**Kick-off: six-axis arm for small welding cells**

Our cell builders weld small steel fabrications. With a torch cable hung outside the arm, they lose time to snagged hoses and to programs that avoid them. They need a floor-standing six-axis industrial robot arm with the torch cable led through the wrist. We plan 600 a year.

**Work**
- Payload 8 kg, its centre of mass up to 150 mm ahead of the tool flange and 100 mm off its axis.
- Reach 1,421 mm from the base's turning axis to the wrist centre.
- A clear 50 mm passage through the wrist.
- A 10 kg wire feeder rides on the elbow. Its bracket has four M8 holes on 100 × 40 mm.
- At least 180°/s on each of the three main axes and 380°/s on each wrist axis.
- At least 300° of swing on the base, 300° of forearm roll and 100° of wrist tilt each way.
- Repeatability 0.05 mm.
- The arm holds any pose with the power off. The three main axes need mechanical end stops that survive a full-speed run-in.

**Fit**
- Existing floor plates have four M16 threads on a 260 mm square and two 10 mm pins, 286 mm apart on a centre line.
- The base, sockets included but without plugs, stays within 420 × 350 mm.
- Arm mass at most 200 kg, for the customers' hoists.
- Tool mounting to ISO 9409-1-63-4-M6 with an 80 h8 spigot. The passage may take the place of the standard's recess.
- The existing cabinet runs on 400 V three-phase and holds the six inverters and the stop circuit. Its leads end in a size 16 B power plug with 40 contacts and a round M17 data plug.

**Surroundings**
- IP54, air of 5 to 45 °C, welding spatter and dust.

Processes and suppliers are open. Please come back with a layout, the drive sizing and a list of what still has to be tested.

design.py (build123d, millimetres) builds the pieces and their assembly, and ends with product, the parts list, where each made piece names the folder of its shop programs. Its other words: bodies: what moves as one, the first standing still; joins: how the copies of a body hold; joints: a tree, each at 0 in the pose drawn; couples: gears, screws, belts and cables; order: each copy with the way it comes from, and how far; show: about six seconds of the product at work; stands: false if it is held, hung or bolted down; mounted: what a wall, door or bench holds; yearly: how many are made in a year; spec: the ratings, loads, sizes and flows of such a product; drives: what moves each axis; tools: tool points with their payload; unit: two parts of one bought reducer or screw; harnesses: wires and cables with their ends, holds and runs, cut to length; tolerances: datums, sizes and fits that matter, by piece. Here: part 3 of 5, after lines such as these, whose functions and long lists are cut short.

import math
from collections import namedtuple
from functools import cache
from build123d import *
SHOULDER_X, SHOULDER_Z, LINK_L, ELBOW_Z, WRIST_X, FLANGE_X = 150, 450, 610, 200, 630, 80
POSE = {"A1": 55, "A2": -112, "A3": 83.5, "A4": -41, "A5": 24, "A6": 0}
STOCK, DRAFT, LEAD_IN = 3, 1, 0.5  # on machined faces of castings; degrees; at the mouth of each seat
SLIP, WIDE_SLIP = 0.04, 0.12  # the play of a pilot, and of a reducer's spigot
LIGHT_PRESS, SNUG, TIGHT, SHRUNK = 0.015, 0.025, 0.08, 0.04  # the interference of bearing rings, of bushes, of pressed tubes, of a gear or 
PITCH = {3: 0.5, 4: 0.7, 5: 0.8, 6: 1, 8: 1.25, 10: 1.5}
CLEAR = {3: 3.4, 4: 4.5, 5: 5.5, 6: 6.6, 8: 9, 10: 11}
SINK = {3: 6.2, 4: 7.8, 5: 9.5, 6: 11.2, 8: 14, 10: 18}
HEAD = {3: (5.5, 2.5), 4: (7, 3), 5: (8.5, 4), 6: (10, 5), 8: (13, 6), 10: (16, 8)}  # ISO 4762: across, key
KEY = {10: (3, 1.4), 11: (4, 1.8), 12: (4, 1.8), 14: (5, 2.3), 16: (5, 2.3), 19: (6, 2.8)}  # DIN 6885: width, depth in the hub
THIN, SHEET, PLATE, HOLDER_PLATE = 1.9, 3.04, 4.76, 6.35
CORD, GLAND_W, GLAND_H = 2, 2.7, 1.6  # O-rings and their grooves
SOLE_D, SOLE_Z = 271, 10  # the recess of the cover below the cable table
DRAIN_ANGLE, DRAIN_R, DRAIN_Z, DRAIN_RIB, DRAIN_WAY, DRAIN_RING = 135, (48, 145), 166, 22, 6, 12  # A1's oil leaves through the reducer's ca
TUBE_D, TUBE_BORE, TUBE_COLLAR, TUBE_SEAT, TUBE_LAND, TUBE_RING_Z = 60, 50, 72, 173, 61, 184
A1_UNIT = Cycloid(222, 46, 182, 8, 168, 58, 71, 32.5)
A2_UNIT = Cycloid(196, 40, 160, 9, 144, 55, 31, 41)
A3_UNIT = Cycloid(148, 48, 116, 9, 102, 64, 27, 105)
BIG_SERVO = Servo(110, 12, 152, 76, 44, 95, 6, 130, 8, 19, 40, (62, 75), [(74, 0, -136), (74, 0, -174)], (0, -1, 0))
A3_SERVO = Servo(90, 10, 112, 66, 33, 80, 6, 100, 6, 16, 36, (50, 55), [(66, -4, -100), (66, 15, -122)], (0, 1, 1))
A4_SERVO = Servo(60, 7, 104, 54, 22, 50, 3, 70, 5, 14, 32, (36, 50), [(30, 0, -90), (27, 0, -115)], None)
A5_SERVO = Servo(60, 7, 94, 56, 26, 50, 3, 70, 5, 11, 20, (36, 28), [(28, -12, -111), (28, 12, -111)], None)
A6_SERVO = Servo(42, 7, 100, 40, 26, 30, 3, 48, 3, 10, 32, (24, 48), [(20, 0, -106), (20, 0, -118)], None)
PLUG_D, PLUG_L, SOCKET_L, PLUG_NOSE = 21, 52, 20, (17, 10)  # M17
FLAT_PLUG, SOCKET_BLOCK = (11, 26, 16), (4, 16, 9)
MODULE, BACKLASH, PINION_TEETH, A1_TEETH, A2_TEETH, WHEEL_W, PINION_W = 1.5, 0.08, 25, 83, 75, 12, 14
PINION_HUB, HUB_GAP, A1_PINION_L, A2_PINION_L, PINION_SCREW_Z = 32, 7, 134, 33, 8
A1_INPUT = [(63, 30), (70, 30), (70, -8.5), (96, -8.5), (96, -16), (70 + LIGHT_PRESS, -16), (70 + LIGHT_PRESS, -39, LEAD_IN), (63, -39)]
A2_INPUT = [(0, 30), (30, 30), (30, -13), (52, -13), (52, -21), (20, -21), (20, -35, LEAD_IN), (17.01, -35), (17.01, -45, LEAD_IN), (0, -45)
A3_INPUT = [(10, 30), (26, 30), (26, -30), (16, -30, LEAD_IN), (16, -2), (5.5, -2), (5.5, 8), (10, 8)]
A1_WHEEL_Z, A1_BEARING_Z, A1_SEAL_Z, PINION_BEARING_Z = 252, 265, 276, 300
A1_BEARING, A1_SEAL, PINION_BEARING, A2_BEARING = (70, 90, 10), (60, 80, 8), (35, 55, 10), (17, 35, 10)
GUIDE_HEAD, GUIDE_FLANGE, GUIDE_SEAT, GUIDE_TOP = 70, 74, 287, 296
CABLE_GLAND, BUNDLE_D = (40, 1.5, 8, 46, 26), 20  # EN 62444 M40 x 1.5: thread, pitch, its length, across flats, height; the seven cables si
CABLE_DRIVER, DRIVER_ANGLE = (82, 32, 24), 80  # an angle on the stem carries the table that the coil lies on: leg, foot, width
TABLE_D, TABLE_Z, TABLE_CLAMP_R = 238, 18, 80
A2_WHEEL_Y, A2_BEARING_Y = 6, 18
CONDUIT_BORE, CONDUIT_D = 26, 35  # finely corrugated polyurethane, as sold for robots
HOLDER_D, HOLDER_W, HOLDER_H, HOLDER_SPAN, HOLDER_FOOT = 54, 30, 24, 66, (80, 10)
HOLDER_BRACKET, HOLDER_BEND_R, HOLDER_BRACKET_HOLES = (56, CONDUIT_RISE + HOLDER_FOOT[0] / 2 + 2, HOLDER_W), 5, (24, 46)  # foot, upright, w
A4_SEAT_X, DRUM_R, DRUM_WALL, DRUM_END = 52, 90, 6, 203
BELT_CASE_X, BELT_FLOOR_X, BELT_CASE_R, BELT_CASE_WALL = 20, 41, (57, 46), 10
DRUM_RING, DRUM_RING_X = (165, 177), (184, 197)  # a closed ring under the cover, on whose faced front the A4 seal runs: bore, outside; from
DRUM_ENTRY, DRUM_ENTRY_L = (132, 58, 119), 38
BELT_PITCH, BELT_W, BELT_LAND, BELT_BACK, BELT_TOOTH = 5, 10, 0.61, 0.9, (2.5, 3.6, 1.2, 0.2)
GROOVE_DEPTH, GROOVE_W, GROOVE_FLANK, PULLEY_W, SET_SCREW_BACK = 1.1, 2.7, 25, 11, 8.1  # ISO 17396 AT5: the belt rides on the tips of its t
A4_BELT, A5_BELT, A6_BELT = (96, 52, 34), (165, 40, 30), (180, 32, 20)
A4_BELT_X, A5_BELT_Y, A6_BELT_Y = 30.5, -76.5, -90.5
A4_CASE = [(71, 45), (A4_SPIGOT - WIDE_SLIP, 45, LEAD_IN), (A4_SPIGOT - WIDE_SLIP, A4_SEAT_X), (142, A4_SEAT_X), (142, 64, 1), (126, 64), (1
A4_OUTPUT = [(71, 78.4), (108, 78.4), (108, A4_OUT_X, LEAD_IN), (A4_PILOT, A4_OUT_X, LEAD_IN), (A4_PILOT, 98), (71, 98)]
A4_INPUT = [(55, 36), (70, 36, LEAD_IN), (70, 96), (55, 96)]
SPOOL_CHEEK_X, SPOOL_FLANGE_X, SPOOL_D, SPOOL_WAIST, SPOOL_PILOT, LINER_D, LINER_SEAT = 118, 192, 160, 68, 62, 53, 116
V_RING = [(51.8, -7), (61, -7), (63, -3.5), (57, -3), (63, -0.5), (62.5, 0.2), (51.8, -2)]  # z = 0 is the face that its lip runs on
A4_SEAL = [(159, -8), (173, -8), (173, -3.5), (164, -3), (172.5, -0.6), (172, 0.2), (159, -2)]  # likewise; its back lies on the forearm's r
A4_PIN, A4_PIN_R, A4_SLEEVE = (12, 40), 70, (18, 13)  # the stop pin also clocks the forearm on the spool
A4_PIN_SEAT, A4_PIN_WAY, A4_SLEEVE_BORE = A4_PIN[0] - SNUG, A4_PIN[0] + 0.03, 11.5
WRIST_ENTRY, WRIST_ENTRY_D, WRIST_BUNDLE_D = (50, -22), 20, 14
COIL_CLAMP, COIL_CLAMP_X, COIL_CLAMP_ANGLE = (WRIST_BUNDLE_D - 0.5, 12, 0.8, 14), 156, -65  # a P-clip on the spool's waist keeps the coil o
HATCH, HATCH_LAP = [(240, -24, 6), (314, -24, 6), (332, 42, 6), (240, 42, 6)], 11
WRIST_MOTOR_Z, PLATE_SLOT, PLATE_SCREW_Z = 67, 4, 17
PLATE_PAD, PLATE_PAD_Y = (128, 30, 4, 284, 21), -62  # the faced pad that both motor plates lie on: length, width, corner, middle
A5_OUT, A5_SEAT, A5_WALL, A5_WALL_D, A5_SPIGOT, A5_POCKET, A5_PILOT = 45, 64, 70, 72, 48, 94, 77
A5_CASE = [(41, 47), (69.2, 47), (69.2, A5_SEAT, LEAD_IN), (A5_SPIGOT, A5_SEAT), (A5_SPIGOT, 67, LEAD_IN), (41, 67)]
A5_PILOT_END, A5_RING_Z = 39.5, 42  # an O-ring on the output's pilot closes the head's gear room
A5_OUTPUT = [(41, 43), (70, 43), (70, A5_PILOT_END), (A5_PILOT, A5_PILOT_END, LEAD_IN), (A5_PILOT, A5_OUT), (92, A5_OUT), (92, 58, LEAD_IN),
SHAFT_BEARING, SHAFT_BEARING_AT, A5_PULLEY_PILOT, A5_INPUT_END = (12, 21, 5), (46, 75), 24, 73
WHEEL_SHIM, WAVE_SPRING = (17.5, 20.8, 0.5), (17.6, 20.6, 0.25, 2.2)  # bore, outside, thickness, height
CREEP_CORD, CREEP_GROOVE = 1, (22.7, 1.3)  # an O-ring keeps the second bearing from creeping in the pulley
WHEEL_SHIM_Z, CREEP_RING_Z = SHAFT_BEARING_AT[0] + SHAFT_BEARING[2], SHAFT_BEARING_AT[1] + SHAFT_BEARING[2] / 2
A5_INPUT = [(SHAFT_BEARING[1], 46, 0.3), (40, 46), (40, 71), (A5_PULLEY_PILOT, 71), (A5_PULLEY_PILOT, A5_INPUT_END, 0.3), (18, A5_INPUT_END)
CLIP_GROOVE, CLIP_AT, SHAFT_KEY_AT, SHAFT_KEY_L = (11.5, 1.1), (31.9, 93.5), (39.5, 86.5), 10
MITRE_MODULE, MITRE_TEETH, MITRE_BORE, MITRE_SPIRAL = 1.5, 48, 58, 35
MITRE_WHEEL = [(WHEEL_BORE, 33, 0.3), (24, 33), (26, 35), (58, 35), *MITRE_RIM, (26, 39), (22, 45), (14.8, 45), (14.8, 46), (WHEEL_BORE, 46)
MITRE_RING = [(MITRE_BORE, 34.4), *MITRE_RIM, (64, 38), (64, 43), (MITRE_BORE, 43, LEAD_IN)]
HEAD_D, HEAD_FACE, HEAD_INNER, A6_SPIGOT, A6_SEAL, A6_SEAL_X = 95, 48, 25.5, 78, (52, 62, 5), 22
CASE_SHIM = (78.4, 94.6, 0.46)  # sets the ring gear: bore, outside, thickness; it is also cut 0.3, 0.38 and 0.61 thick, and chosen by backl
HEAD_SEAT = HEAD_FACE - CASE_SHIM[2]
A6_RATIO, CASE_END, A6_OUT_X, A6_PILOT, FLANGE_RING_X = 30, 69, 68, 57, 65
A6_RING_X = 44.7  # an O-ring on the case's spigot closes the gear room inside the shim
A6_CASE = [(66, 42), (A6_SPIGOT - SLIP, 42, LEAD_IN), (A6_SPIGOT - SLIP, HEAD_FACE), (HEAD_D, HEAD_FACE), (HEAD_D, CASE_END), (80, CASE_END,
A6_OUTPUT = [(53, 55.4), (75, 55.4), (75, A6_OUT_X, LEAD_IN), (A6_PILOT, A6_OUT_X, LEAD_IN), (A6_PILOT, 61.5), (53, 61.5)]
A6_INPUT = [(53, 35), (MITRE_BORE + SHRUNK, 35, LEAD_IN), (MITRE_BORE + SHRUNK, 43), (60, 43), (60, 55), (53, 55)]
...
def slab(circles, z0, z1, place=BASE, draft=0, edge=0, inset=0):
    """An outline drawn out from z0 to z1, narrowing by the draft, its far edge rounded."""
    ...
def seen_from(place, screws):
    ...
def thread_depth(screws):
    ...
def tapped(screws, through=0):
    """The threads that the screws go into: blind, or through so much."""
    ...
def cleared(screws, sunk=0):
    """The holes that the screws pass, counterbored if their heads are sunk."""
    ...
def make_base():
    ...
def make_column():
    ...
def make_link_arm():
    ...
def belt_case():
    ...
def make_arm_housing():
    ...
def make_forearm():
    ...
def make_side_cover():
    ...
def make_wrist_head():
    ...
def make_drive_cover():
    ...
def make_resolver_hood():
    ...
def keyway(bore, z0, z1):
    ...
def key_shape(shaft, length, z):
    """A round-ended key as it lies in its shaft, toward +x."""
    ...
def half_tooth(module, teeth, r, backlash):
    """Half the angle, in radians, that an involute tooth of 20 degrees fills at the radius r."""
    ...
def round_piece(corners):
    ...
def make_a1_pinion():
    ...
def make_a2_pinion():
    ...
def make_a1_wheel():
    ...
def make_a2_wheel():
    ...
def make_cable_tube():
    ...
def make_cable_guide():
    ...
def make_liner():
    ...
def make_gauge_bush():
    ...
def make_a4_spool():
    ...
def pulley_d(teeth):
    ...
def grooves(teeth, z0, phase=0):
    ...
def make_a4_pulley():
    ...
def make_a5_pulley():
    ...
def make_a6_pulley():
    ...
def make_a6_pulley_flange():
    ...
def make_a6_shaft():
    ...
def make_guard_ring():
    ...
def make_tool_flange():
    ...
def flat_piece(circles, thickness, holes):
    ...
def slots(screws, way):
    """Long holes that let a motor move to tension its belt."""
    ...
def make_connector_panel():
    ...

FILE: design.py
def make_base_cover():
    with BuildPart() as cover:
        Cylinder(SOLE_D / 2 - 0.5, THIN, align=UP)
        add(cleared(seen_from(SOLE_AT, SOLE_SCREWS)), mode=CUT)
    return cover.part


def make_box_floor():
    holes = cleared(seen_from(BOX, BOX_SCREWS)) + tapped(seen_from(BOX, HOOD_SCREWS), SHEET) + tapped(seen_from(BOX, STANDOFF_STUDS), SHEET)
    return flat_piece(oblong(BOX_L, BOX_W + 24, 10), SHEET, holes + [rod(BOX_ENTRY_D, -1, 9, Pos(*BOX_ENTRY))])


def make_column_plate():
    return flat_piece(COLUMN_PLATE, HOLDER_PLATE, cleared(seen_from(COLUMN_PLATE_AT, COLUMN_PLATE_SCREWS)) + tapped(seen_from(COLUMN_PLATE_AT, COLUMN_HOLDER_SCREWS), HOLDER_PLATE))


def make_elbow_plate():
    return flat_piece(ELBOW_PLATE, HOLDER_PLATE, cleared(seen_from(ELBOW_PLATE_AT, ELBOW_PLATE_SCREWS)) + tapped(seen_from(ELBOW_PLATE_AT, ELBOW_HOLDER_SCREWS), HOLDER_PLATE))


def motor_plate(size, bore, place, motor, holding):
    return flat_piece(oblong(*size), holding.grip, [rod(bore, -1, 9), *tapped(seen_from(place, motor), holding.grip), *slots(seen_from(place, holding), Y)])


def make_a4_motor_plate():
    return motor_plate(A4_MOTOR_PLATE, A4_SERVO.spigot + 0.4, A4_MOTOR_AT, A4_MOTOR_SCREWS, A4_PLATE_SCREWS)


def make_a5_motor_plate():
    return motor_plate(A5_MOTOR_PLATE, A5_SERVO.spigot + 0.4, A5_MOTOR_AT, A5_MOTOR_SCREWS, A5_PLATE_SCREWS)


def make_a6_motor_plate():
    return motor_plate(A6_MOTOR_PLATE, A6_SERVO.spigot + 0.4, A6_MOTOR_AT, A6_MOTOR_SCREWS, A6_PLATE_SCREWS)


def make_belt_cover():
    return flat_piece(belt_case(), THIN, [rod(LINER_D + 1, -1, 9), *cleared(seen_from(BELT_COVER_AT, BELT_COVER_SCREWS))])


def make_hatch():
    return flat_piece([(x, z, r + HATCH_LAP) for x, z, r in HATCH], THIN, cleared(seen_from(HATCH_AT, HATCH_SCREWS)))


def make_a6_reducer_shim():
    bore, outside, thickness = CASE_SHIM
    with BuildPart() as shim:
        Cylinder(outside / 2, thickness, align=UP)
        Hole(bore / 2)
        add(cleared(seen_from(ALONG * Pos(0, 0, HEAD_SEAT), CAP_SCREWS)), mode=CUT)
    return shim.part


def angle_plan(size, start, tip=None):
    """The outline of an angle's foot from start on; it may narrow toward its tip."""
    r, end, side = BRACKET_R, size[0] - BRACKET_R, size[2] / 2 - BRACKET_R
    corner = [(end, tip[1] - 2 * r - side, r), (tip[0], side, r)] if tip else [(end, side, r)]
    return [(start + r, -side, r), (end, -side, r), *corner, (start + r, side, r)]


def bent_angle(size, holes, tip=None, t=SHEET, r=BRACKET_R):
    """Its heel is at the origin."""
    foot, leg, width = size
    with BuildPart() as angle:
        with BuildSketch(Plane.XZ) as side:
            Polygon((0, 0), (foot, 0), (foot, t), (t, t), (t, leg), (0, leg), align=None)
            fillet(side.vertices().sort_by_distance((t, t))[0], r)
            fillet(side.vertices().sort_by_distance((0, 0))[0], r + t)
        extrude(amount=width / 2, both=True)
        add(slab(angle_plan(size, -leg, tip), 0, leg), mode=Mode.INTERSECT)
        fillet(angle.edges().filter_by(Axis.X).group_by(Axis.Z)[-1], BRACKET_R)
        add(holes, mode=CUT)
    return angle.part


def make_base_bracket():
    """It carries the clamps of the harness and the earth bar; one corner is cut away for the cable guide."""
    return bent_angle(BASE_BRACKET, [hole for screws in BRACKET_THREADS for hole in tapped(seen_from(BASE_BRACKET_AT, screws), SHEET)], BRACKET_TIP)


def make_cable_driver():
    return bent_angle(CABLE_DRIVER, cleared(seen_from(DRIVER_AT, DRIVER_SCREWS)) + cleared(seen_from(DRIVER_AT, TABLE_SCREWS)))


def make_holder_bracket():
    here = lambda screws: seen_from(HOLDER_BRACKETS_AT[0], screws)
    return bent_angle(HOLDER_BRACKET, cleared(here(LOWER_BRACKET_SCREWS)) + tapped(here(LOWER_HOLDER_SCREWS), PLATE), t=PLATE, r=HOLDER_BEND_R)


def make_cable_table():
    with BuildPart() as table:
        Cylinder(TABLE_D / 2, SHEET, align=UP)
        add(tapped(seen_from(TABLE_AT, TABLE_SCREWS), SHEET) + tapped(seen_from(TABLE_AT, TABLE_CLAMP_SCREWS), SHEET), mode=CUT)
    return table.part


def make_resolver_board():
    with BuildPart() as board:
        Box(BOARD_L, BOARD_W, BOARD_T, align=UP)
        with GridLocations(*BOARD_HOLES, 2, 2):
            Hole(1.6)
    return board.part


# ======================================================================== Bought units
def ring_groove(d, z):
    return turned([(d - 2 * GLAND_H, z - GLAND_W / 2), (d + 1, z - GLAND_W / 2), (d + 1, z + GLAND_W / 2), (d - 2 * GLAND_H, z + GLAND_W / 2)])


def make_o_ring(d):
    with BuildPart() as ring:
        Torus(d / 2 - GLAND_H + CORD / 2, CORD / 2)
    return ring.part


def make_face_ring(d, cord=CORD):
    with BuildPart() as ring:
        Torus((d - cord) / 2, cord / 2)
    return ring.part


def make_cycloid_case(unit, place, screws):
    bore, collar = unit.carrier + 0.8, unit.face - 5
    with BuildPart() as case:
        revolve(half_section([(bore, -unit.depth), (unit.spigot - WIDE_SLIP, -unit.depth, 1), (unit.spigot - WIDE_SLIP, 0), (unit.case, 0, 2), (unit.case, unit.length, 1),
                              (unit.spigot, unit.length), (unit.spigot, collar, 1), (bore, collar)]), Axis.Z)
        add(cleared(seen_from(place, screws)) + [ring_groove(unit.spigot, -unit.depth / 2)], mode=CUT)
    return case.part


def make_cycloid_carrier(unit, place, screws, hollow=0, drain=None):
    d = unit.carrier - WIDE_SLIP
    with BuildPart() as carrier:
        revolve(half_section([(unit.bore, -unit.depth), (d, -unit.depth), (d, unit.face, 1), (hollow, unit.face, 1 if hollow else 0), (hollow, 31), (unit.bore, 31)]), Axis.Z)
        add(tapped(seen_from(place, screws)), mode=CUT)
        if drain:  # an oil way from end to end, with a branch to the lowest bearing
            mouth = place.inverse() * drain
            add([rod(DRAIN_WAY, 0, unit.face + unit.depth, mouth), rod(DRAIN_WAY, 0, unit.carrier, mouth * at((0, 0, 12), X))], mode=CUT)
    return carrier.part


def make_reducer_part(corners, place=BASE, screws=None):
    with BuildPart() as part:
        revolve(half_section(corners), Axis.Z)
        if screws:
            add(tapped(seen_from(place, screws), thread_depth(screws)), mode=CUT)
    return part.part


def make_a5_reducer_output():
    with BuildPart() as output:
        add(make_reducer_part(A5_OUTPUT, ACROSS, HEAD_SCREWS))
        add(ring_groove(A5_PILOT, A5_RING_Z), mode=CUT)
    return output.part


def make_a6_reducer_case():
    with BuildPart() as case:
        revolve(half_section(A6_CASE), Axis.Z)
        add(cleared(seen_from(ALONG, CAP_SCREWS)) + [ring_groove(A6_SPIGOT, A6_RING_X)], mode=CUT)
    return case.part


def make_a3_reducer_input():
    with BuildPart() as gear:
        revolve(half_section(A3_INPUT), Axis.Z)
        add(keyway(A3_SERVO.shaft, -40, -2), mode=CUT)
    return gear.part


def socket_mouths(servo):
    """Where the power and the resolver plug meet their sockets, z along the way out."""
    if servo.out:
        return [at(point, servo.out) * Pos(0, 0, SOCKET_L) for point in servo.sockets]
    return [at(point, X, Y) * Pos(0, 0, SOCKET_BLOCK[0]) for point in servo.sockets]


def rotor_span(servo):
    start = servo.flange + 10
    return -start - servo.rotor[1], -start


def make_servo(servo):
    """Case with stator, brake, resolver and sockets."""
    square = lambda side, corner: oblong(side, side, side * corner)
    low, high = rotor_span(servo)
    with BuildPart() as case:
        add(slab(square(servo.frame, 0.1), 0, -servo.length, edge=servo.frame / 40))
        with BuildSketch(Plane.XY.offset(-servo.flange - 8)):  # the stator's waist
            Rectangle(2 * servo.frame, 2 * servo.frame)
            add(outline(square(servo.frame - 2, 0.22)), mode=CUT)
        extrude(amount=-0.3 * servo.length, mode=CUT)
        add(slab(square(servo.cap, 0.16), -servo.length, -servo.length - servo.cap_l, edge=3))
        add(turned([(0, 0), (servo.spigot, 0), (servo.spigot, servo.spigot_l, LEAD_IN), (0, servo.spigot_l)]))
        screws = motor_screws(servo, BASE, 0)
        add(cleared(screws), mode=CUT)
        add([slab([(*polar(r, a), SINK[servo.m] / 2 + 0.4) for r in (servo.circle / 2, servo.frame)], -servo.flange, -2 * servo.length) for a in range(45, 360, 90)], mode=CUT)
        for point, mouth in zip(servo.sockets, socket_mouths(servo)):
            if servo.out:
                add([block((servo.cap / 2 - 6, point[0] - 8), (point[1] - 11, point[1] + 11), (point[2] - 10, point[2] + 10), edge=2), rod(PLUG_D, -SOCKET_L - 13, 0, mouth)])
                add(rod(PLUG_NOSE[0], -PLUG_NOSE[1], 0, mouth), mode=CUT)
            else:
                add(block((-SOCKET_BLOCK[1] / 2, SOCKET_BLOCK[1] / 2), (-SOCKET_BLOCK[2] / 2, SOCKET_BLOCK[2] / 2), (-SOCKET_BLOCK[0] - 2, 0), mouth))
        if servo.out:
            add(ring_groove(servo.spigot, servo.spigot_l / 2), mode=CUT)
        add([rod(servo.shaft + 1.2, low - 20, 9), rod(servo.rotor[0] + 1.2, low - 1, high + 1)], mode=CUT)
    return case.part


def make_rotor(servo):
    low, high = rotor_span(servo)
    with BuildPart() as rotor:
        add([rod(servo.rotor[0], low, high), rod(servo.shaft + 1, low - 19, servo.spigot_l), *shaft_end(servo)])
        if servo is A3_SERVO:
            add(tapped(seen_from(A3_MOTOR_AT, A3_INPUT_SCREWS)), mode=CUT)
    return rotor.part


def shaft_end(servo):
    free = servo.shaft_l - servo.spigot_l
    return [turned([(0, 0), (servo.shaft, 0), (servo.shaft, servo.shaft_l, LEAD_IN), (0, servo.shaft_l)]), key_shape(servo.shaft, free - 2, servo.spigot_l + free / 2 - 0.5)]


def make_motor_pulley(teeth, servo, middle, phase=0):
    """A flanged stock pulley, as it sits on the motor, its belt's middle so far from the flange; phase: from the keyway to the first groove, in pitches."""
    d, hub, z0, z1 = pulley_d(teeth), servo.shaft + 14, middle - PULLEY_W / 2, middle + PULLEY_W / 2
    with BuildPart() as pulley:
        revolve(half_section([(servo.shaft, servo.spigot_l + 0.5), (hub, servo.spigot_l + 0.5), (hub, z0 - 1), (d + 5, z0 - 1), (d + 5, z0), (d, z0), (d, z1), (d + 5, z1), (d + 5, z1 + 1), (servo.shaft, z1 + 1)]), Axis.Z)
        add(grooves(teeth, z0, phase), mode=CUT)
        add([keyway(servo.shaft, 0, z1 + 1), rod(3, 0, hub / 2, at((0, 0, middle - SET_SCREW_BACK), X))], mode=CUT)
    return pulley.part


def make_belt(belt):
    """The driven pulley is at the origin, the motor's on +x."""
    r1, r2, c = pitch_r(belt[1]), pitch_r(belt[2]), centres(belt)
    lean = math.asin((r1 - r2) / c)
    wrap, run = r1 * (math.pi / 2 + lean), c * math.cos(lean)
    half = wrap + run + r2 * (math.pi / 2 - lean)

    def point(s, h):
        s = (s + half) % (2 * half) - half
        side, s = math.copysign(1, s), abs(s)
        turn = math.pi - min(s, wrap) / r1 - max(s - wrap - run, 0) / r2
        x, r, straight = (c, r2, 0) if s > wrap + run else (0, r1, max(s - wrap, 0))
        return x + (r + h) * math.cos(turn) + straight * math.cos(lean), side * ((r + h) * math.sin(turn) - straight * math.sin(lean))

    tip, root, height, edge = BELT_TOOTH
    side = ((tip / 2 - edge, 0), (tip / 2 + edge * (root - tip) / 2 / height, edge), (root / 2, height))
    tooth = (*((-u, h) for u, h in side[::-1]), *side)
    inside = Wire.make_polygon([point(k * 2 * half / belt[0] + u, h - BELT_LAND - GROOVE_DEPTH) for k in range(belt[0]) for u, h in tooth])
    with BuildPart() as loop:
        extrude(Pos(0, 0, -BELT_W / 2) * Face(outline([(0, 0, r1), (c, 0, r2)], -BELT_BACK).outer_wire(), [inside]), BELT_W, dir=Z)
    return loop.part


def make_mitre_gear(corners, hand):
    """Spiral teeth; hand is 1 or -1. The cone's apex is at the origin, and a tooth's heel stands on +x."""
    r, virtual = MITRE_MODULE * MITRE_TEETH / 2, MITRE_TEETH * math.sqrt(2)
    flank = []
    for h in (-1.25, 0, 1.4):
        back = r * math.sqrt(2) + h * MITRE_MODULE
        angle = math.pi / virtual - half_tooth(MITRE_MODULE, virtual, back, BACKLASH)
        flank.append(Vector(back / math.sqrt(2), back * angle, 2 * r - back / math.sqrt(2)))
    near = Edge.make_three_point_arc(*flank)
    far = near.mirror(Plane.XZ)
    section = Wire([near, Edge.make_line(near @ 1, far @ 1), far, Edge.make_line(far @ 0, near @ 0)])
    twist = hand * math.degrees(math.tan(math.radians(MITRE_SPIRAL)) * math.sqrt(2))
    gap = Solid.make_loft([Rot(0, 0, twist * math.log(f)) * section.scale(f, about=(0, 0, 0)) for f in (0.8, 0.93, 1.06)])
    with BuildPart() as gear:
        revolve(half_section(corners), Axis.Z)
        add([Rot(0, 0, 360 * (k + 0.5) / MITRE_TEETH) * gap for k in range(MITRE_TEETH)], mode=CUT)
        bore = round(corners[0][0])
        if bore in KEY:
            add(keyway(bore, 0, 2 * r), mode=CUT)
    return gear.part


def make_bearing_ring(size, outer):
    """The balls are drawn as a ridge on the inner ring, which runs in the outer ring's groove."""
    bore, outside, width = size
    mid, ball = (bore + outside) / 2, (outside - bore) / 10
    face, edge = (mid + 0.4, outside) if outer else (mid - 1.6, bore)
    return round_piece([(edge, 0, 0.3), (face, 0), (face, width / 2 - ball), (mid + 2 * ball + 0.1 * outer, width / 2), (face, width / 2 + ball), (face, width), (edge, width, 0.3)])


def make_shaft_seal(size):
    shaft, outside, width = size
    return round_piece([(shaft, 1.5), (shaft + 4, 0.5), (shaft + 5, width - 2), (outside - 3, width - 2), (outside - 3, 0), (outside, 0, 0.5), (outside, width), (shaft + 1.5, width)])


def make_v_ring(corners):
    return round_piece(corners)


def make_shim_ring():
    bore, outside, thickness = WHEEL_SHIM
    return round_piece([(bore, 0), (outside, 0), (outside, thickness), (bore, thickness)])


def make_wave_spring():
    """One open turn of flat wire with three waves, about z = 0."""
    bore, outside, thickness, height = WAVE_SPRING
    wire = half_section([(bore, -thickness / 2), (outside, -thickness / 2), (outside, thickness / 2), (bore, thickness / 2)])
    with BuildPart() as spring:
        loft([Rot(0, 0, a) * Pos(0, 0, (height - thickness) / 2 * math.sin(math.radians(3 * a))) * wire for a in range(10, 360, 10)])
    return spring.part


def make_circlip():
    with BuildPart() as clip:
        with BuildSketch():
            with Locations((-0.4, 0)):
                Circle(CLIP_GROOVE[0] / 2 + 1.6)
            with Locations((7, 2), (7, -2)):
                Circle(1.6)
                Circle(0.8, mode=CUT)
            Circle(CLIP_GROOVE[0] / 2, mode=CUT)
            with Locations((7, 0)):
                Rectangle(6, 1, mode=CUT)
        extrude(amount=1)
    return clip.part


def make_lock_washer():
    bore, outside, thickness = LOCK_WASHER
    with BuildPart() as washer:
        Cylinder(outside / 2, thickness, align=UP)
        Hole(bore / 2)
        with PolarLocations(outside / 2, 12):
            Box(2, 0.5, 4 * thickness, mode=CUT)
    return washer.part


def make_key():
    with BuildPart() as key:
        add(key_shape(SHAFT_BEARING[0], SHAFT_KEY_L, 0))
    return key.part


def socket_screw(corners, key, top, depth):
    with BuildPart() as screw:
        revolve(half_section(corners), Axis.Z)
        with BuildSketch(Plane.XY.offset(top)):
            RegularPolygon(key / 2, 6, major_radius=False)
        extrude(amount=-depth, mode=CUT)
    return screw.part


@cache
def make_screw(m, length):
    return socket_screw([(0, -length), (m, -length, 0.1 * m), (m, 0), (HEAD[m][0], 0), (HEAD[m][0], m, 0.1 * m), (0, m)], HEAD[m][1], m, 0.55 * m)


def make_set_screw(m, length):
    return socket_screw([(0, -length), (m, -length, 0.12 * m), (m, 0), (0, 0)], m / 2, 0, m / 2)


def make_oil_plug():
    m, _, length, collar, height = OIL_PLUG
    return socket_screw([(0, -length), (m, -length, 0.6), (m, 0), (collar, 0), (collar, height, 0.4), (0, height)], 5, height, 5)


def make_buffer():
    d, height, stud, length = BUFFER
    return round_piece([(0, -length), (stud, -length, 0.5), (stud, 0), (d, 0), (d, height, -3), (0, height)])


def make_stop_pad():
    with BuildPart() as pad:
        add(slab(oblong(*STOP_PAD[:2], 3), 0, STOP_PAD[2], edge=2))
        add(cleared(seen_from(A2_BUFFERS[0], FRONT_PAD_SCREWS), STOP_PAD[2]), mode=CUT)
    return pad.part


def make_stop_pin():
    d, height, stud, length = STOP_PIN
    return socket_screw([(0, -length), (stud, -length, 0.8), (stud, 0), (d, 0), (d, height, 1), (0, height)], 5, height, 5)


def make_dowel_pin():
    d, length = A4_PIN[0] + LIGHT_PRESS, A4_PIN[1]  # m6
    return round_piece([(0, 0), (d, 0, LEAD_IN), (d, length, 1), (0, length)])


def make_buffer_sleeve():
    return round_piece([(A4_SLEEVE_BORE, 0), (A4_SLEEVE[0], 0), (*A4_SLEEVE, -1.5), (A4_SLEEVE_BORE, A4_SLEEVE[1])])


def make_p_clip(bore, width, band, reach):
    with BuildPart() as clamp:
        with BuildSketch(Plane.XZ):
            Rectangle(reach + width / 2, 2 * band, align=Align.MIN)
            with Locations((0, bore / 2 + band)):
                Circle(bore / 2 + band)
                Circle(bore / 2, mode=CUT)
        extrude(amount=width / 2, both=True)
        with Locations((reach, 0, 2 * band)):
            Hole(CLEAR[HARNESS_CLAMP_SCREWS.m] / 2)
    return clamp.part


def make_screen_clamp():
    """Two sprung jaws on a foot; the bared screen is pushed in from above, over the screw's head."""
    bore, length, band, height = SCREEN_CLAMP
    with BuildPart() as clamp:
        with BuildSketch(Plane.XZ):
            for grow, mode in ((band, Mode.ADD), (0, CUT)):
                half = [(3.5 + grow, band - grow), (3.5 + grow, 5 + grow / 2), (1 + grow, 7.5 + grow / 2)]
                Polygon(*half, *((-x, z) for x, z in half[::-1]), align=None, mode=mode)
                with Locations((0, height)):
                    Circle(bore / 2 + grow, mode=mode)
            with Locations((0, height + bore / 2)):
                Rectangle(2, bore / 2, mode=CUT)
        extrude(amount=length / 2, both=True)
        add(cleared(seen_from(SCREEN_CLAMPS[0], SCREEN_CLAMP_SCREWS))[0], mode=CUT)
    return clamp.part


def make_earth_bar():
    with BuildPart() as bar:
        Box(*EARTH_BAR, align=UP)
        add([rod(EARTH_WAY, -EARTH_BAR[1], 0, EARTH_BAR_AT.inverse() * mouth) for mouth in EARTH_WAYS] + cleared(seen_from(EARTH_BAR_AT, EARTH_BAR_SCREWS)), mode=CUT)
        with Locations((0, 0, EARTH_BAR[2])), GridLocations(SCREEN_PITCH, 0, len(EARTH_WAYS), 1):
            Cylinder(EARTH_WAY / 2, 2, align=UP)  # terminal screws
    return bar.part


def make_cable_gland():
    """The seven holes of its rubber insert are drawn as one"""
    m, _, length, flats, height = CABLE_GLAND
    with BuildPart() as gland:
        revolve(half_section([(m - 6, -length, -1), (m, -length, 1), (m, 0), (flats - 2, 0), (flats - 2, height, -4), (BUNDLE_D, height, -1), (BUNDLE_D, height - 12, -1), (m - 6, height - 12)]), Axis.Z)
        for z, high in ((0, 5), (9, 11)):  # body and cap nut
            with BuildSketch(Plane.XY.offset(z)):
                RegularPolygon(flats / 2, 6, major_radius=False)
                Circle(m / 2, mode=CUT)
            extrude(amount=high)
    return gland.part


def make_standoff():
    with BuildPart() as post:
        with BuildSketch():
            RegularPolygon(3, 6, major_radius=False)
        extrude(amount=STANDOFF_L)
        add(rod(3, -6, 0))
        add(rod(3, STANDOFF_L - 9, STANDOFF_L), mode=CUT)
    return post.part


def make_grommet(hole, bore, wall):
    return round_piece([(bore, -2, -1), (hole, -2), (hole + 2, 0), (hole, 0), (hole, wall), (hole + 5, wall), (hole + 5, wall + 2, -1), (bore, wall + 2, -1)])


def make_cable_bush():
    return round_piece(CABLE_BUSH)

def make_conduit_holder():
    with BuildPart() as holder:
        with BuildSketch(Plane.XZ):
            with Locations((0, HOLDER_H)):
                Circle(HOLDER_D / 2)
                RectangleRounded(HOLDER_D + 1.6, 9, 1)  # hinge and latch
            Rectangle(*HOLDER_FOOT, align=(Align.CENTER, Align.MIN))
            Rectangle(HOLDER_D - 4, HOLDER_H, align=(Align.CENTER, Align.MIN))
        extrude(amount=HOLDER_W / 2, both=True)
        add([rod(HOLDER_D + 2, s * 9, s * 13, at((0, 0, HOLDER_H), Y)) for s in (-1, 1)])  # ribs
        split(bisect_by=Plane.XY)
        add(turned([(0, -HOLDER_W / 2), (CONDUIT_D + 5, -HOLDER_W / 2), (CONDUIT_D, -8), (CONDUIT_D, 8), (CONDUIT_D + 5, HOLDER_W / 2), (0, HOLDER_W / 2)], at((0, 0, HOLDER_H), Y)), mode=CUT)
        add(cleared(holder_screws(BASE, 0)), mode=CUT)
    return holder.part


def make_motor_plug():
    d, nose = PLUG_D, PLUG_NOSE
    return round_piece([(0, -nose[1]), (nose[0], -nose[1], 0.5), (nose[0], 0), (d, 0, 1), (d, 16, 1), (d - 3, 16), (d - 3, 38), (d - 1, 38), (d - 1, 47), (d - 7, PLUG_L), (0, PLUG_L)])


def make_flat_plug():
    with BuildPart() as plug:
        add(block((-9, FLAT_PLUG[1] - 9), (-FLAT_PLUG[2] / 2, FLAT_PLUG[2] / 2), (-SOCKET_BLOCK[0], FLAT_PLUG[0]), edge=1.5))
        add(block((-SOCKET_BLOCK[1] / 2, SOCKET_BLOCK[1] / 2), (-SOCKET_BLOCK[2] / 2, SOCKET_BLOCK[2] / 2), (-9, 0)), mode=CUT)
    return plug.part


def make_power_socket():
    with BuildPart() as housing:
        add([slab(oblong(113, 43, 4), 0, POWER_SCREWS.grip), slab(oblong(93, 43, 5), 0, 29, edge=1)])
        add([rod(7, -27, 27, at((s * 30, 0, 18), Y)) for s in (-1, 1)])  # pegs of the levers
        add([slab(oblong(*POWER_INSERT, 2), -1, 30), *cleared(seen_from(POWER_AT, POWER_SCREWS))], mode=CUT)
    return housing.part


def make_power_insert():
    with BuildPart() as insert:
        add(slab(oblong(*POWER_INSERT, 2), -INSERT_BACK, 24))
        with Locations((0, 0, 24)), GridLocations(7, 7, 10, 4):
            Hole(1.2, 8)
    return insert.part


def make_data_socket():
    with BuildPart() as housing:
        add([slab(oblong(27, 27, 3), 0, DATA_SCREWS.grip), rod(PLUG_D, 0, 22)])
        add([rod(PLUG_NOSE[0], -1, 30), *cleared(seen_from(DATA_AT, DATA_SCREWS))], mode=CUT)
    return housing.part


def make_data_insert():
    with BuildPart() as insert:
        add(rod(PLUG_NOSE[0], -INSERT_BACK, 14))
        with Locations((0, 0, 14)), PolarLocations(5, 8):
            Hole(0.8, 6)
    return insert.part


# ======================================================================== Assembly
def fitted(frame, screws):
    return [frame * spot * make_screw(screws.m, screws.length) for spot in screws.spots]


def on_key(shaft, z, length):
    """The place of a set screw that bears on the shaft's key."""
    return at((shaft / 2 + KEY[shaft][1] - 0.3 + length, 0, z), X)


A1_PINION_AT, A2_PINION_AT = (place * Pos(0, 0, HUB_GAP) for place in (A1_ROTOR_AT, A2_ROTOR_AT))
A2_BEARING_AT = at((SHOULDER_X, A2_BEARING_Y, SHOULDER_Z), -Y)
A4_PULLEY_MID, A5_PULLEY_MID, A6_PULLEY_MID = A4_SEAT_X + HOLDER_PLATE - A4_BELT_X, PLATE_PAD_Y - A5_BELT_Y, PLATE_PAD_Y - A6_BELT_Y
HOLDERS = [COLUMN * COLUMN_PLATE_AT * Pos(0, 0, HOLDER_PLATE), *(LINK * place for place in LINK_HOLDERS_AT), ARM * ELBOW_PLATE_AT * Pos(0, 0, HOLDER_PLATE)]
ROUND_PLUGS = [place * mouth for servo, place in ((BIG_SERVO, COLUMN * A1_MOTOR_AT), (BIG_SERVO, COLUMN * A2_MOTOR_AT), (A3_SERVO, ARM * A3_MOTOR_AT)) for mouth in socket_mouths(servo)]
FLAT_PLUGS = [ARM * A4_MOTOR_AT * mouth for mouth in socket_mouths(A4_SERVO)]
TOOL = WRIST * ALONG
# The ring gear is turned so that its teeth lie in the gaps of the wheel on the A6 shaft.
MITRE_PHASE = 180 / MITRE_TEETH - (math.degrees(math.atan2(WRIST_MOTOR_Z, A6_MOTOR_X - WRIST_X)) + POSE["A5"])

if __name__ == "__main__":
    big_servo, big_rotor, holder, plug, buffer, bush, oil_plug = make_servo(BIG_SERVO), make_rotor(BIG_SERVO), make_conduit_holder(), make_motor_plug(), make_buffer(), make_gauge_bush(), make_oil_plug()
    assembly = Compound(children=[
        BASE * make_base(),  # Base-1
        BASE * make_cable_tube(),  # Cable tube-1
        Pos(0, 0, TUBE_RING_Z) * make_o_ring(TUBE_LAND),  # Cable tube O-ring-1
        PANEL_AT * make_connector_panel(),  # Connector panel-1
        POWER_AT * make_power_socket(),  # Power socket-1
        POWER_AT * make_power_insert(),  # Power insert-1
        DATA_AT * make_data_socket(),  # Data socket-1
        DATA_AT * make_data_insert(),  # Data insert-1
        BASE_BRACKET_AT * make_base_bracket(),  # Base bracket-1
        HARNESS_CLAMP_AT * make_p_clip(*HARNESS_CLAMP),  # Harness clamp-1
        *fitted(BASE, HARNESS_CLAMP_SCREWS),  # Harness clamp screw, thread lock
        EARTH_BAR_AT * make_earth_bar(),  # Earth bar-1
        *fitted(BASE, EARTH_BAR_SCREWS),  # Earth bar screw
        *[place * make_screen_clamp() for place in SCREEN_CLAMPS],  # Screen clamp
        *fitted(BASE, SCREEN_CLAMP_SCREWS),  # Screen clamp screw
        *fitted(BASE, PANEL_SCREWS),  # Panel screw
        *fitted(BASE, POWER_SCREWS),  # Power socket screw
        *fitted(BASE, DATA_SCREWS),  # Data socket screw
        *fitted(BASE, BASE_BRACKET_SCREWS),  # Base bracket screw
        *[place * make_lock_washer() for place in (*EARTH_POINTS, PANEL_EARTH)],  # Earth lock washer
        *fitted(BASE, EARTH_SCREWS),  # Earth screw
        *fitted(BASE, PANEL_EARTH_SCREWS),  # Panel earth screw
        DRAIN_AT * Pos(0, 0, CORD / 2 - GLAND_H) * make_face_ring(DRAIN_RING),  # Drain O-ring-1
        *fitted(BASE, A1_OUT_SCREWS),  # A1 carrier screw
        SOLE_AT * make_base_cover(),  # Base cover-1
        *fitted(BASE, SOLE_SCREWS),  # Base cover screw, thread lock
        COLUMN * A1_AT * make_cycloid_case(A1_UNIT, A1_AT, A1_CASE_SCREWS),  # A1 reducer case-1
        A1_AT * make_cycloid_carrier(A1_UNIT, A1_AT, A1_OUT_SCREWS, TUBE_LAND, DRAIN_AT),  # A1 reducer carrier-1
        COLUMN * A1_AT * make_reducer_part(A1_INPUT, A1_AT, A1_WHEEL_SCREWS),  # A1 reducer input-1
        COLUMN * A1_AT * Pos(0, 0, -A1_UNIT.depth / 2) * make_o_ring(A1_UNIT.spigot),  # A1 reducer O-ring-1
        COLUMN * make_column(),  # Column-1
        COLUMN * A1_WHEEL_AT * make_a1_wheel(),  # A1 wheel-1
        COLUMN * Pos(0, 0, A1_BEARING_Z) * make_bearing_ring(A1_BEARING, True),  # A1 wheel bearing outer ring-1
        COLUMN * Pos(0, 0, A1_BEARING_Z) * make_bearing_ring(A1_BEARING, False),  # A1 wheel bearing inner ring-1
        COLUMN * Pos(0, 0, A1_SEAL_Z) * make_shaft_seal(A1_SEAL),  # A1 shaft seal-1
        COLUMN * A1_MOTOR_AT * big_servo,  # Main motor-1
        COLUMN * A1_ROTOR_AT * big_rotor,  # Main motor rotor-1
        COLUMN * A1_PINION_AT * make_a1_pinion(),  # A1 pinion-1
        COLUMN * Pos(*A1_MOTOR_XY, PINION_BEARING_Z) * make_bearing_ring(PINION_BEARING, True),  # A1 pinion bearing outer ring-1
        COLUMN * Pos(*A1_MOTOR_XY, PINION_BEARING_Z) * make_bearing_ring(PINION_BEARING, False),  # A1 pinion bearing inner ring-1
        COLUMN * A2_MOTOR_AT * big_servo,  # Main motor-2
        COLUMN * A2_ROTOR_AT * big_rotor,  # Main motor rotor-2
        COLUMN * A2_PINION_AT * make_a2_pinion(),  # A2 pinion-1
        *[COLUMN * place * on_key(BIG_SERVO.shaft, PINION_SCREW_Z, 5) * make_set_screw(5, 5) for place in (A1_PINION_AT, A2_PINION_AT)],  # Pinion set screw, thread lock
        *[COLUMN * place * Pos(0, 0, BIG_SERVO.spigot_l / 2) * make_o_ring(BIG_SERVO.spigot) for place in (A1_MOTOR_AT, A2_MOTOR_AT)],  # Main motor O-ring
        COLUMN * A2_AT * make_cycloid_case(A2_UNIT, A2_AT, A2_CASE_SCREWS),  # A2 reducer case-1
        LINK * A2_CARRIER_AT * make_cycloid_carrier(A2_UNIT, A2_CARRIER_AT, A2_OUT_SCREWS),  # A2 reducer carrier-1
        COLUMN * A2_AT * make_reducer_part(A2_INPUT, A2_AT, A2_WHEEL_SCREWS),  # A2 reducer input-1
        COLUMN * A2_AT * Pos(0, 0, -A2_UNIT.depth / 2) * make_o_ring(A2_UNIT.spigot),  # A2 reducer O-ring-1
        COLUMN * A2_WHEEL_AT * make_a2_wheel(),  # A2 wheel-1
        COLUMN * A2_BEARING_AT * make_bearing_ring(A2_BEARING, True),  # A2 wheel bearing outer ring-1
        COLUMN * A2_BEARING_AT * make_bearing_ring(A2_BEARING, False),  # A2 wheel bearing inner ring-1
        COLUMN * BOX * make_box_floor(),  # Box floor-1
        COLUMN * BOX * Pos(*BOX_ENTRY) * make_grommet(BOX_ENTRY_D, BOX_ENTRY_D - 6, SHEET),  # Box grommet-1
        *[COLUMN * spot * make_standoff() for spot in STANDOFFS],  # Standoff
        COLUMN * BOARD_AT * make_resolver_board(),  # Resolver board-1
        COLUMN * BOX * Pos(0, 0, SHEET) * make_resolver_hood(),  # Resolver hood-1
        COLUMN * GUIDE_AT * make_cable_guide(),  # Cable guide-1
        COLUMN * DRIVER_AT * make_cable_driver(),  # Cable driver-1
        COLUMN * TABLE_AT * make_cable_table(),  # Cable table-1
        *fitted(COLUMN, TABLE_SCREWS),  # Table screw, thread lock
        COLUMN * TABLE_CLAMP_AT * make_p_clip(*HARNESS_CLAMP),  # Harness clamp-2
        *fitted(COLUMN, DRIVER_SCREWS),  # Driver screw, thread lock
        *fitted(COLUMN, TABLE_CLAMP_SCREWS),  # Table clamp screw, thread lock
        COLUMN * Pos(0, 0, GUIDE_TOP) * make_cable_gland(),  # Cable gland-1
        COLUMN * COLUMN_PLATE_AT * make_column_plate(),  # Column plate-1
        *fitted(COLUMN, A1_CASE_SCREWS),  # A1 case screw
        *fitted(COLUMN, A1_WHEEL_SCREWS),  # A1 wheel screw, thread lock
        *fitted(COLUMN, A2_WHEEL_SCREWS),  # A2 wheel screw, thread lock
        *fitted(COLUMN, A1_MOTOR_SCREWS),  # A1 motor screw
        *fitted(COLUMN, A2_MOTOR_SCREWS),  # A2 motor screw
        *fitted(COLUMN, A2_CASE_SCREWS),  # A2 case screw
        *fitted(COLUMN, BOX_SCREWS),  # Box screw
        *fitted(COLUMN, HOOD_SCREWS),  # Hood screw
        *fitted(COLUMN, BOARD_SCREWS),  # Board screw
        *fitted(COLUMN, COLUMN_PLATE_SCREWS),  # Column plate screw, thread lock
        *fitted(COLUMN, COLUMN_HOLDER_SCREWS),  # Column holder screw, thread lock
        LINK * make_link_arm(),  # Link arm-1
        *fitted(LINK, A2_OUT_SCREWS),  # A2 carrier screw
        *fitted(LINK, A3_OUT_SCREWS),  # A3 carrier screw
        *[LINK * place * make_holder_bracket() for place in HOLDER_BRACKETS_AT],  # Holder bracket
        *fitted(LINK, LOWER_BRACKET_SCREWS),  # Lower bracket screw, thread lock
        *fitted(LINK, UPPER_BRACKET_SCREWS),  # Upper bracket screw, thread lock
        *fitted(LINK, LOWER_HOLDER_SCREWS),  # Lower holder screw, thread lock
        *fitted(LINK, UPPER_HOLDER_SCREWS),  # Upper holder screw, thread lock
        *[LINK * place * make_stop_pad() for place in A2_BUFFERS],  # Shoulder stop buffer
        *fitted(LINK, FRONT_PAD_SCREWS),  # Front buffer screw, thread lock
        *fitted(LINK, REAR_PAD_SCREWS),  # Rear buffer screw, thread lock
        ARM * make_arm_housing(),  # Arm housing-1
        ARM * A3_AT * make_cycloid_case(A3_UNIT, A3_AT, A3_CASE_SCREWS),  # A3 reducer case-1
        LINK * A3_CARRIER_AT * make_cycloid_carrier(A3_UNIT, A3_CARRIER_AT, A3_OUT_SCREWS),  # A3 reducer carrier-1
        ARM * A3_AT * make_a3_reducer_input(),  # A3 reducer input-1
        ARM * A3_AT * Pos(0, 0, -A3_UNIT.depth / 2) * make_o_ring(A3_UNIT.spigot),  # A3 reducer O-ring-1
        ARM * A3_MOTOR_AT * make_servo(A3_SERVO),  # A3 motor-1
        ARM * A3_MOTOR_AT * make_rotor(A3_SERVO),  # A3 motor rotor-1
        ARM * A3_MOTOR_AT * Pos(0, 0, A3_SERVO.spigot_l / 2) * make_o_ring(A3_SERVO.spigot),  # A3 motor O-ring-1
        ARM * ELBOW_PLATE_AT * make_elbow_plate(),  # Elbow plate-1
        ARM * A4_AT * make_reducer_part(A4_CASE, A4_AT, A4_CASE_SCREWS),  # A4 reducer case-1
        FORE * ALONG * make_reducer_part(A4_OUTPUT, ALONG, A4_OUT_SCREWS),  # A4 reducer output-1
        ARM * A4_AT * make_reducer_part(A4_INPUT, A4_AT, A4_PULLEY_SCREWS),  # A4 reducer input-1
        ARM * A4_AT * make_a4_pulley(),  # A4 pulley-1
        ARM * A4_MOTOR_AT * make_servo(A4_SERVO),  # A4 motor-1
        ARM * A4_MOTOR_AT * make_rotor(A4_SERVO),  # A4 motor rotor-1
        ARM * A4_MOTOR_AT * make_a4_motor_plate(),  # A4 motor plate-1
        ARM * A4_MOTOR_AT * make_motor_pulley(A4_BELT[2], A4_SERVO, A4_PULLEY_MID, 0.5),  # A4 motor pulley-1
        ARM * A4_MOTOR_AT * on_key(A4_SERVO.shaft, A4_PULLEY_MID - SET_SCREW_BACK, 5) * make_set_screw(3, 5),  # Pulley set screw, thread lock-1
        ARM * A4_AT * Pos(0, 0, A4_BELT_X) * make_belt(A4_BELT),  # A4 belt-1
        ARM * BELT_COVER_AT * make_belt_cover(),  # Belt cover-1
        ARM * make_drive_cover(),  # Drive cover-1
        *fitted(ARM, A3_CASE_SCREWS),  # A3 case screw
        *fitted(ARM, A3_MOTOR_SCREWS),  # A3 motor screw
        *fitted(ARM, A3_INPUT_SCREWS),  # A3 input screw, thread lock
        *fitted(ARM, ELBOW_PLATE_SCREWS),  # Elbow plate screw, thread lock
        *fitted(ARM, ELBOW_HOLDER_SCREWS),  # Elbow holder screw, thread lock
        *fitted(ARM, A4_CASE_SCREWS),  # A4 case screw
        *fitted(ARM, A4_PULLEY_SCREWS),  # A4 pulley screw, thread lock
        *fitted(ARM, A4_MOTOR_SCREWS),  # A4 motor screw
        *fitted(ARM, A4_PLATE_SCREWS),  # A4 plate screw, thread lock
        *fitted(ARM, BELT_COVER_SCREWS),  # Belt cover screw, thread lock
        *fitted(ARM, COVER_SCREWS),  # Drive cover screw
        FORE * ALONG * make_a4_spool(),  # A4 spool-1
        FORE * ALONG * make_liner(),  # Liner-1
        FORE * ALONG * Pos(0, 0, BELT_CASE_X - THIN) * make_v_ring(V_RING),  # V-ring-1
        FORE * ALONG * Pos(0, 0, DRUM_RING_X[1]) * OVER * make_v_ring(A4_SEAL),  # A4 shaft seal-1
        FORE * A4_PIN_AT * Pos(0, 0, -A4_SLEEVE[1]) * make_dowel_pin(),  # A4 stop pin-1
        FORE * A4_PIN_AT * OVER * make_buffer_sleeve(),  # A4 buffer sleeve-1
        FORE * ALONG * Pos(*WRIST_ENTRY, SPOOL_FLANGE_X) * make_cable_bush(),  # Cable bush-1
        ARM * Pos(DRUM_ENTRY) * make_cable_bush(),  # Cable bush-2
        FORE * COIL_CLAMP_AT * make_p_clip(*COIL_CLAMP),  # Coil clamp-1
        FORE * make_forearm(),  # Forearm-1
        FORE * make_side_cover(),  # Side cover-1
        FORE * HATCH_AT * make_hatch(),  # Hatch-1
        FORE * A5_MOTOR_AT * make_servo(A5_SERVO),  # A5 motor-1
        FORE * A5_ROTOR_AT * make_rotor(A5_SERVO),  # A5 motor rotor-1
        FORE * A5_MOTOR_AT * make_a5_motor_plate(),  # A5 motor plate-1
        FORE * A5_ROTOR_AT * make_motor_pulley(A5_BELT[2], A5_SERVO, A5_PULLEY_MID, 0.5),  # A5 motor pulley-1
        FORE * A5_ROTOR_AT * on_key(A5_SERVO.shaft, A5_PULLEY_MID - SET_SCREW_BACK, 5) * make_set_screw(3, 5),  # Pulley set screw, thread lock-2
        FORE * A6_MOTOR_AT * make_servo(A6_SERVO),  # A6 motor-1
        FORE * A6_ROTOR_AT * make_rotor(A6_SERVO),  # A6 motor rotor-1
        FORE * A6_MOTOR_AT * make_a6_motor_plate(),  # A6 motor plate-1
        FORE * A6_ROTOR_AT * make_motor_pulley(A6_BELT[2], A6_SERVO, A6_PULLEY_MID),  # A6 motor pulley-1
        FORE * A6_ROTOR_AT * on_key(A6_SERVO.shaft, A6_PULLEY_MID - SET_SCREW_BACK, 5) * make_set_screw(3, 5),  # Pulley set screw, thread lock-3
        FORE * A5_BELT_AT * Pos(0, 0, -A5_BELT_Y) * make_belt(A5_BELT),  # A5 belt-1
        FORE * A6_BELT_AT * Pos(0, 0, -A6_BELT_Y) * make_belt(A6_BELT),  # A6 belt-1
        FORE * A5_AT * make_reducer_part(A5_CASE, A5_AT, A5_CASE_SCREWS),  # A5 reducer case-1
        WRIST * ACROSS * make_a5_reducer_output(),  # A5 reducer output-1
        WRIST * ACROSS * Pos(0, 0, A5_RING_Z) * make_o_ring(A5_PILOT),  # A5 reducer O-ring-1
        FORE * A5_BELT_AT * make_reducer_part(A5_INPUT, A5_BELT_AT, A5_PULLEY_SCREWS),  # A5 reducer input-1
        FORE * A5_BELT_AT * make_a5_pulley(),  # A5 pulley-1
        FORE * A6_BELT_AT * make_a6_pulley(),  # A6 pulley-1
        FORE * A6_BELT_AT * make_a6_pulley_flange(),  # A6 pulley flange-1
        FORE * A5_AT * Pos(0, 0, WHEEL_SHIM_Z) * make_shim_ring(),  # Mitre wheel shim-1
        FORE * A5_AT * Pos(0, 0, (A5_INPUT_END + SHAFT_BEARING_AT[1]) / 2) * make_wave_spring(),  # Wave spring-1
        FORE * A5_AT * Pos(0, 0, CREEP_RING_Z) * make_face_ring(CREEP_GROOVE[0], CREEP_CORD),  # A5 pulley O-ring-1
        FORE * A6_BELT_AT * make_a6_shaft(),  # A6 shaft-1
        FORE * A6_BELT_AT * make_mitre_gear(MITRE_WHEEL, 1),  # Mitre wheel-1
        *[FORE * A6_BELT_AT * Pos(0, 0, z) * make_key() for z in SHAFT_KEY_AT],  # Key
        *[FORE * A6_BELT_AT * Pos(0, 0, z + 0.05) * make_circlip() for z in CLIP_AT],  # Circlip
        *[FORE * A5_AT * Pos(0, 0, z) * make_bearing_ring(SHAFT_BEARING, True) for z in SHAFT_BEARING_AT],  # A6 shaft bearing outer ring
        *[FORE * A5_AT * Pos(0, 0, z) * make_bearing_ring(SHAFT_BEARING, False) for z in SHAFT_BEARING_AT],  # A6 shaft bearing inner ring
        *fitted(FORE, A4_OUT_SCREWS),  # A4 output screw
        *fitted(FORE, ROOT_SCREWS),  # Root screw
        *fitted(FORE, COIL_CLAMP_SCREWS),  # Coil clamp screw, thread lock
        *fitted(FORE, A5_MOTOR_SCREWS),  # A5 motor screw
        *fitted(FORE, A6_MOTOR_SCREWS),  # A6 motor screw
        *fitted(FORE, A5_PLATE_SCREWS),  # A5 plate screw, thread lock
        *fitted(FORE, A6_PLATE_SCREWS),  # A6 plate screw, thread lock
        *fitted(FORE, A5_CASE_SCREWS),  # A5 case screw
        *fitted(FORE, A5_PULLEY_SCREWS),  # A5 pulley screw, thread lock
        *fitted(FORE, SIDE_COVER_SCREWS),  # Side cover screw

        *fitted(FORE, HATCH_SCREWS),  # Hatch screw, thread lock
        WRIST * make_wrist_head(),  # Wrist head-1
        TOOL * make_a6_reducer_case(),  # A6 reducer case-1
        TOOL * Pos(0, 0, A6_RING_X) * make_o_ring(A6_SPIGOT),  # A6 reducer O-ring-1
        TOOL * Pos(0, 0, HEAD_SEAT) * make_a6_reducer_shim(),  # A6 reducer shim-1
        TOOL * make_reducer_part(A6_OUTPUT, ALONG, FLANGE_SCREWS),  # A6 reducer output-1
        TOOL * make_reducer_part(A6_INPUT),  # A6 reducer input-1
        TOOL * Pos(0, 0, A6_SEAL_X + A6_SEAL[2]) * OVER * make_shaft_seal(A6_SEAL),  # A6 shaft seal-1
        TOOL * make_guard_ring(),  # Guard ring-1
        TOOL * Rot(0, 0, MITRE_PHASE) * make_mitre_gear(MITRE_RING, -1),  # Mitre ring gear-1
        TOOL * make_tool_flange(),  # Tool flange-1
        TOOL * Pos(0, 0, FLANGE_RING_X) * make_o_ring(A6_PILOT),  # Tool flange O-ring-1
        *fitted(WRIST, HEAD_SCREWS),  # Head screw
        *fitted(WRIST, CAP_SCREWS),  # Cap screw
        *fitted(WRIST, FLANGE_SCREWS),  # Flange screw, thread lock
        *[place * holder for place in HOLDERS],  # Conduit holder
        *[place * plug for place in ROUND_PLUGS],  # Motor plug
        *[place * make_flat_plug() for place in FLAT_PLUGS],  # Flat plug
        *[COLUMN * place * buffer for place in A1_BUFFERS],  # Stop buffer
        *[ARM * place * buffer for place in A3_BUFFERS],  # Elbow stop buffer
        FORE * A5_PIN_AT * make_stop_pin(),  # Wrist stop pin-1
        *[frame * place * bush for frame, places in ((COLUMN, COLUMN_GAUGES), (ARM, [ARM_GAUGE])) for place in places],  # Gauge bush
        *[frame * place * oil_plug for frame, places in ((COLUMN, COLUMN_PLUGS), (ARM, ARM_PLUGS), (BASE, [DRAIN_PLUG])) for place in places],  # Oil plug
    ])


# ======================================================================== Product
ORANGE, BLACK = "#f57c14 paint", "#14161c paint"
IRON, CAST_ALUMINIUM, GEAR_STEEL, SHEET_STEEL, ALUMINIUM = "ductile iron", "aluminium A356", "alloy steel 42CrMo4", "mild steel S235", "aluminium 6061-T6"


def point(place, *offset):
    return [round(v, 4) for v in (place * Pos(*offset or (0, 0, 0))).position]


def way(place, *direction):
    return [round(v, 6) for v in ((place * Pos(*direction or (0, 0, 1))).position - place.position).normalized()]


def copies(name, count):
    return [f"{name}-{k + 1}" for k in range(count)]


def one(*names):
    return [f"{name}-1" for name in names]


def bought(name, finish, material, grams, threads=(), **more):
    return {"bought": name, "finish": finish, "material": material, "grams": grams, **({"threads": list(threads)} if threads else {}), **more}


def thread(male, d, place, depth, pitch=None):
    return {"male": male, "d": d, "pitch": pitch or PITCH[d], "from": point(place), "to": point(place, 0, 0, -depth)}


def threads_for(place, screws):
    return [thread(False, screws.m, spot * Pos(0, 0, -screws.grip), thread_depth(screws)) for spot in seen_from(place, screws).spots]


def reducer(axis, name, output, finish, grams, threads):
    parts = ("case", output, "input")
    return {f"{axis} reducer {part}": bought(name, look, "alloy steel", g, t) for part, look, g, t in zip(parts, finish, grams, threads)}


def motor(piece, servo, name, grams, threads=()):
    sockets = [thread(False, PLUG_NOSE[0], mouth, PLUG_NOSE[1], 1) for mouth in socket_mouths(servo) if servo.out]
    return {piece: bought(name, BLACK, "aluminium", grams[0], sockets), f"{piece} rotor": bought(name, "bright steel", "steel", grams[1], threads)}


def bearing(piece, name, grams):
    return {f"{piece} {ring} ring": bought(name, "ground steel", "bearing steel", round(grams * share, 1)) for ring, share in (("outer", 0.55), ("inner", 0.45))}


def rings(piece, k=1):
    return [f"{piece} outer ring-{k}", f"{piece} inner ring-{k}"]


MADE = {
    "Base": (IRON, BLACK), "Column": (IRON, ORANGE), "Link arm": (CAST_ALUMINIUM, ORANGE), "Arm housing": (CAST_ALUMINIUM, ORANGE), "Forearm": (CAST_ALUMINIUM, ORANGE),
    "Side cover": (CAST_ALUMINIUM, ORANGE), "Wrist head": (CAST_ALUMINIUM, ORANGE), "Resolver hood": (CAST_ALUMINIUM, BLACK), "A4 spool": (CAST_ALUMINIUM, "aluminium"),
    "Drive cover": ("PC-ABS V0", "#14161c plastic"), "Cable tube": ("steel C45", "blackened steel"), "Liner": (ALUMINIUM, "aluminium"), "Gauge bush": ("stainless steel 303", "stainless steel"),
    "A1 pinion": (GEAR_STEEL, "bright steel"), "A2 pinion": (GEAR_STEEL, "bright steel"), "A1 wheel": (GEAR_STEEL, "bright steel"), "A2 wheel": (GEAR_STEEL, "bright steel"),
    "A4 pulley": (ALUMINIUM, "aluminium"), "A5 pulley": (ALUMINIUM, "aluminium"), "A6 pulley": ("aluminium 7075-T6", "aluminium"), "A6 shaft": (GEAR_STEEL, "bright steel"),
    "Guard ring": ("stainless steel 303", "stainless steel"), "Tool flange": (GEAR_STEEL, "blackened steel"),
    "Connector panel": (SHEET_STEEL, BLACK), "Base cover": (SHEET_STEEL, BLACK), "Box floor": (SHEET_STEEL, BLACK), "Belt cover": (SHEET_STEEL, ORANGE), "Hatch": (SHEET_STEEL, ORANGE),
    **{name: (SHEET_STEEL, "zinc steel") for name in ("Base bracket", "Cable driver", "Cable table", "Elbow plate", "A4 motor plate", "A5 motor plate", "A6 motor plate")},
    "Column plate": (SHEET_STEEL, BLACK), "Cable guide": (ALUMINIUM, "aluminium"), "A6 pulley flange": (ALUMINIUM, "aluminium"), "A6 reducer shim": ("stainless steel 304", "stainless steel"),
    "Resolver board": ("FR4", "green"), "Holder bracket": (SHEET_STEEL, BLACK),
}
STEEL3 = ("grey steel", "bright steel", "bright steel")
POWER_SOCKET, DATA_SOCKET = "heavy-duty connector size 16 B, bulkhead housing with insert of 40 contacts and leading PE, 500 V 16 A", "M17 flange socket, 8 contacts"
# Reducers and motors have the ratings of catalogue sizes, but are the versions that their makers build for a robot maker:
# flanges, bolt circles and the large bores of A4 to A6 are this robot's own, and their teeth and rollers are left out
BOUGHT = {
    **reducer("A1", "hollow cycloidal reducer size 50 with main bearings and seal, 32.5 to 1, 490 N m, moment 1760 N m", "carrier", STEEL3, (6500, 7300, 800),
              ((), threads_for(A1_AT, A1_OUT_SCREWS), threads_for(A1_AT, A1_WHEEL_SCREWS))),
    **reducer("A2", "cycloidal reducer size 100 with main bearings and seal, 41 to 1, 1000 N m, moment 2700 N m", "carrier", (ORANGE, ORANGE, "bright steel"), (4600, 7500, 420),
              ((), threads_for(A2_CARRIER_AT, A2_OUT_SCREWS), threads_for(A2_AT, A2_WHEEL_SCREWS))),
    **reducer("A3", "cycloidal reducer size 42 with main bearings and seal, 105 to 1, 410 N m, moment 1660 N m", "carrier", (ORANGE, ORANGE, "bright steel"), (3000, 3700, 200),
              ((), threads_for(A3_CARRIER_AT, A3_OUT_SCREWS), ())),
    **reducer("A4", "strain wave reducer, hollow unit 32 with crossed roller bearing, 50 to 1, 53 N m, bore 55", "output", STEEL3, (2100, 950, 550),
              (threads_for(A4_AT, A4_CASE_SCREWS), threads_for(ALONG, A4_OUT_SCREWS), threads_for(A4_AT, A4_PULLEY_SCREWS))),
    **reducer("A5", "strain wave reducer, flat hollow unit 20 with crossed roller bearing and seals, 50 to 1, 25 N m, bore 18", "output", ("grey steel", ORANGE, "bright steel"), (300, 270, 150),
              (threads_for(A5_AT, A5_CASE_SCREWS), threads_for(ACROSS, HEAD_SCREWS), threads_for(A5_BELT_AT, A5_PULLEY_SCREWS))),
    **reducer("A6", "strain wave reducer, flat hollow unit with crossed roller bearing and seal, 30 to 1, 15 N m, moment 90 N m, bore 53", "output", (ORANGE, "bright steel", "bright steel"), (470, 170, 80),
              ((), threads_for(ALONG, FLANGE_SCREWS), ())),
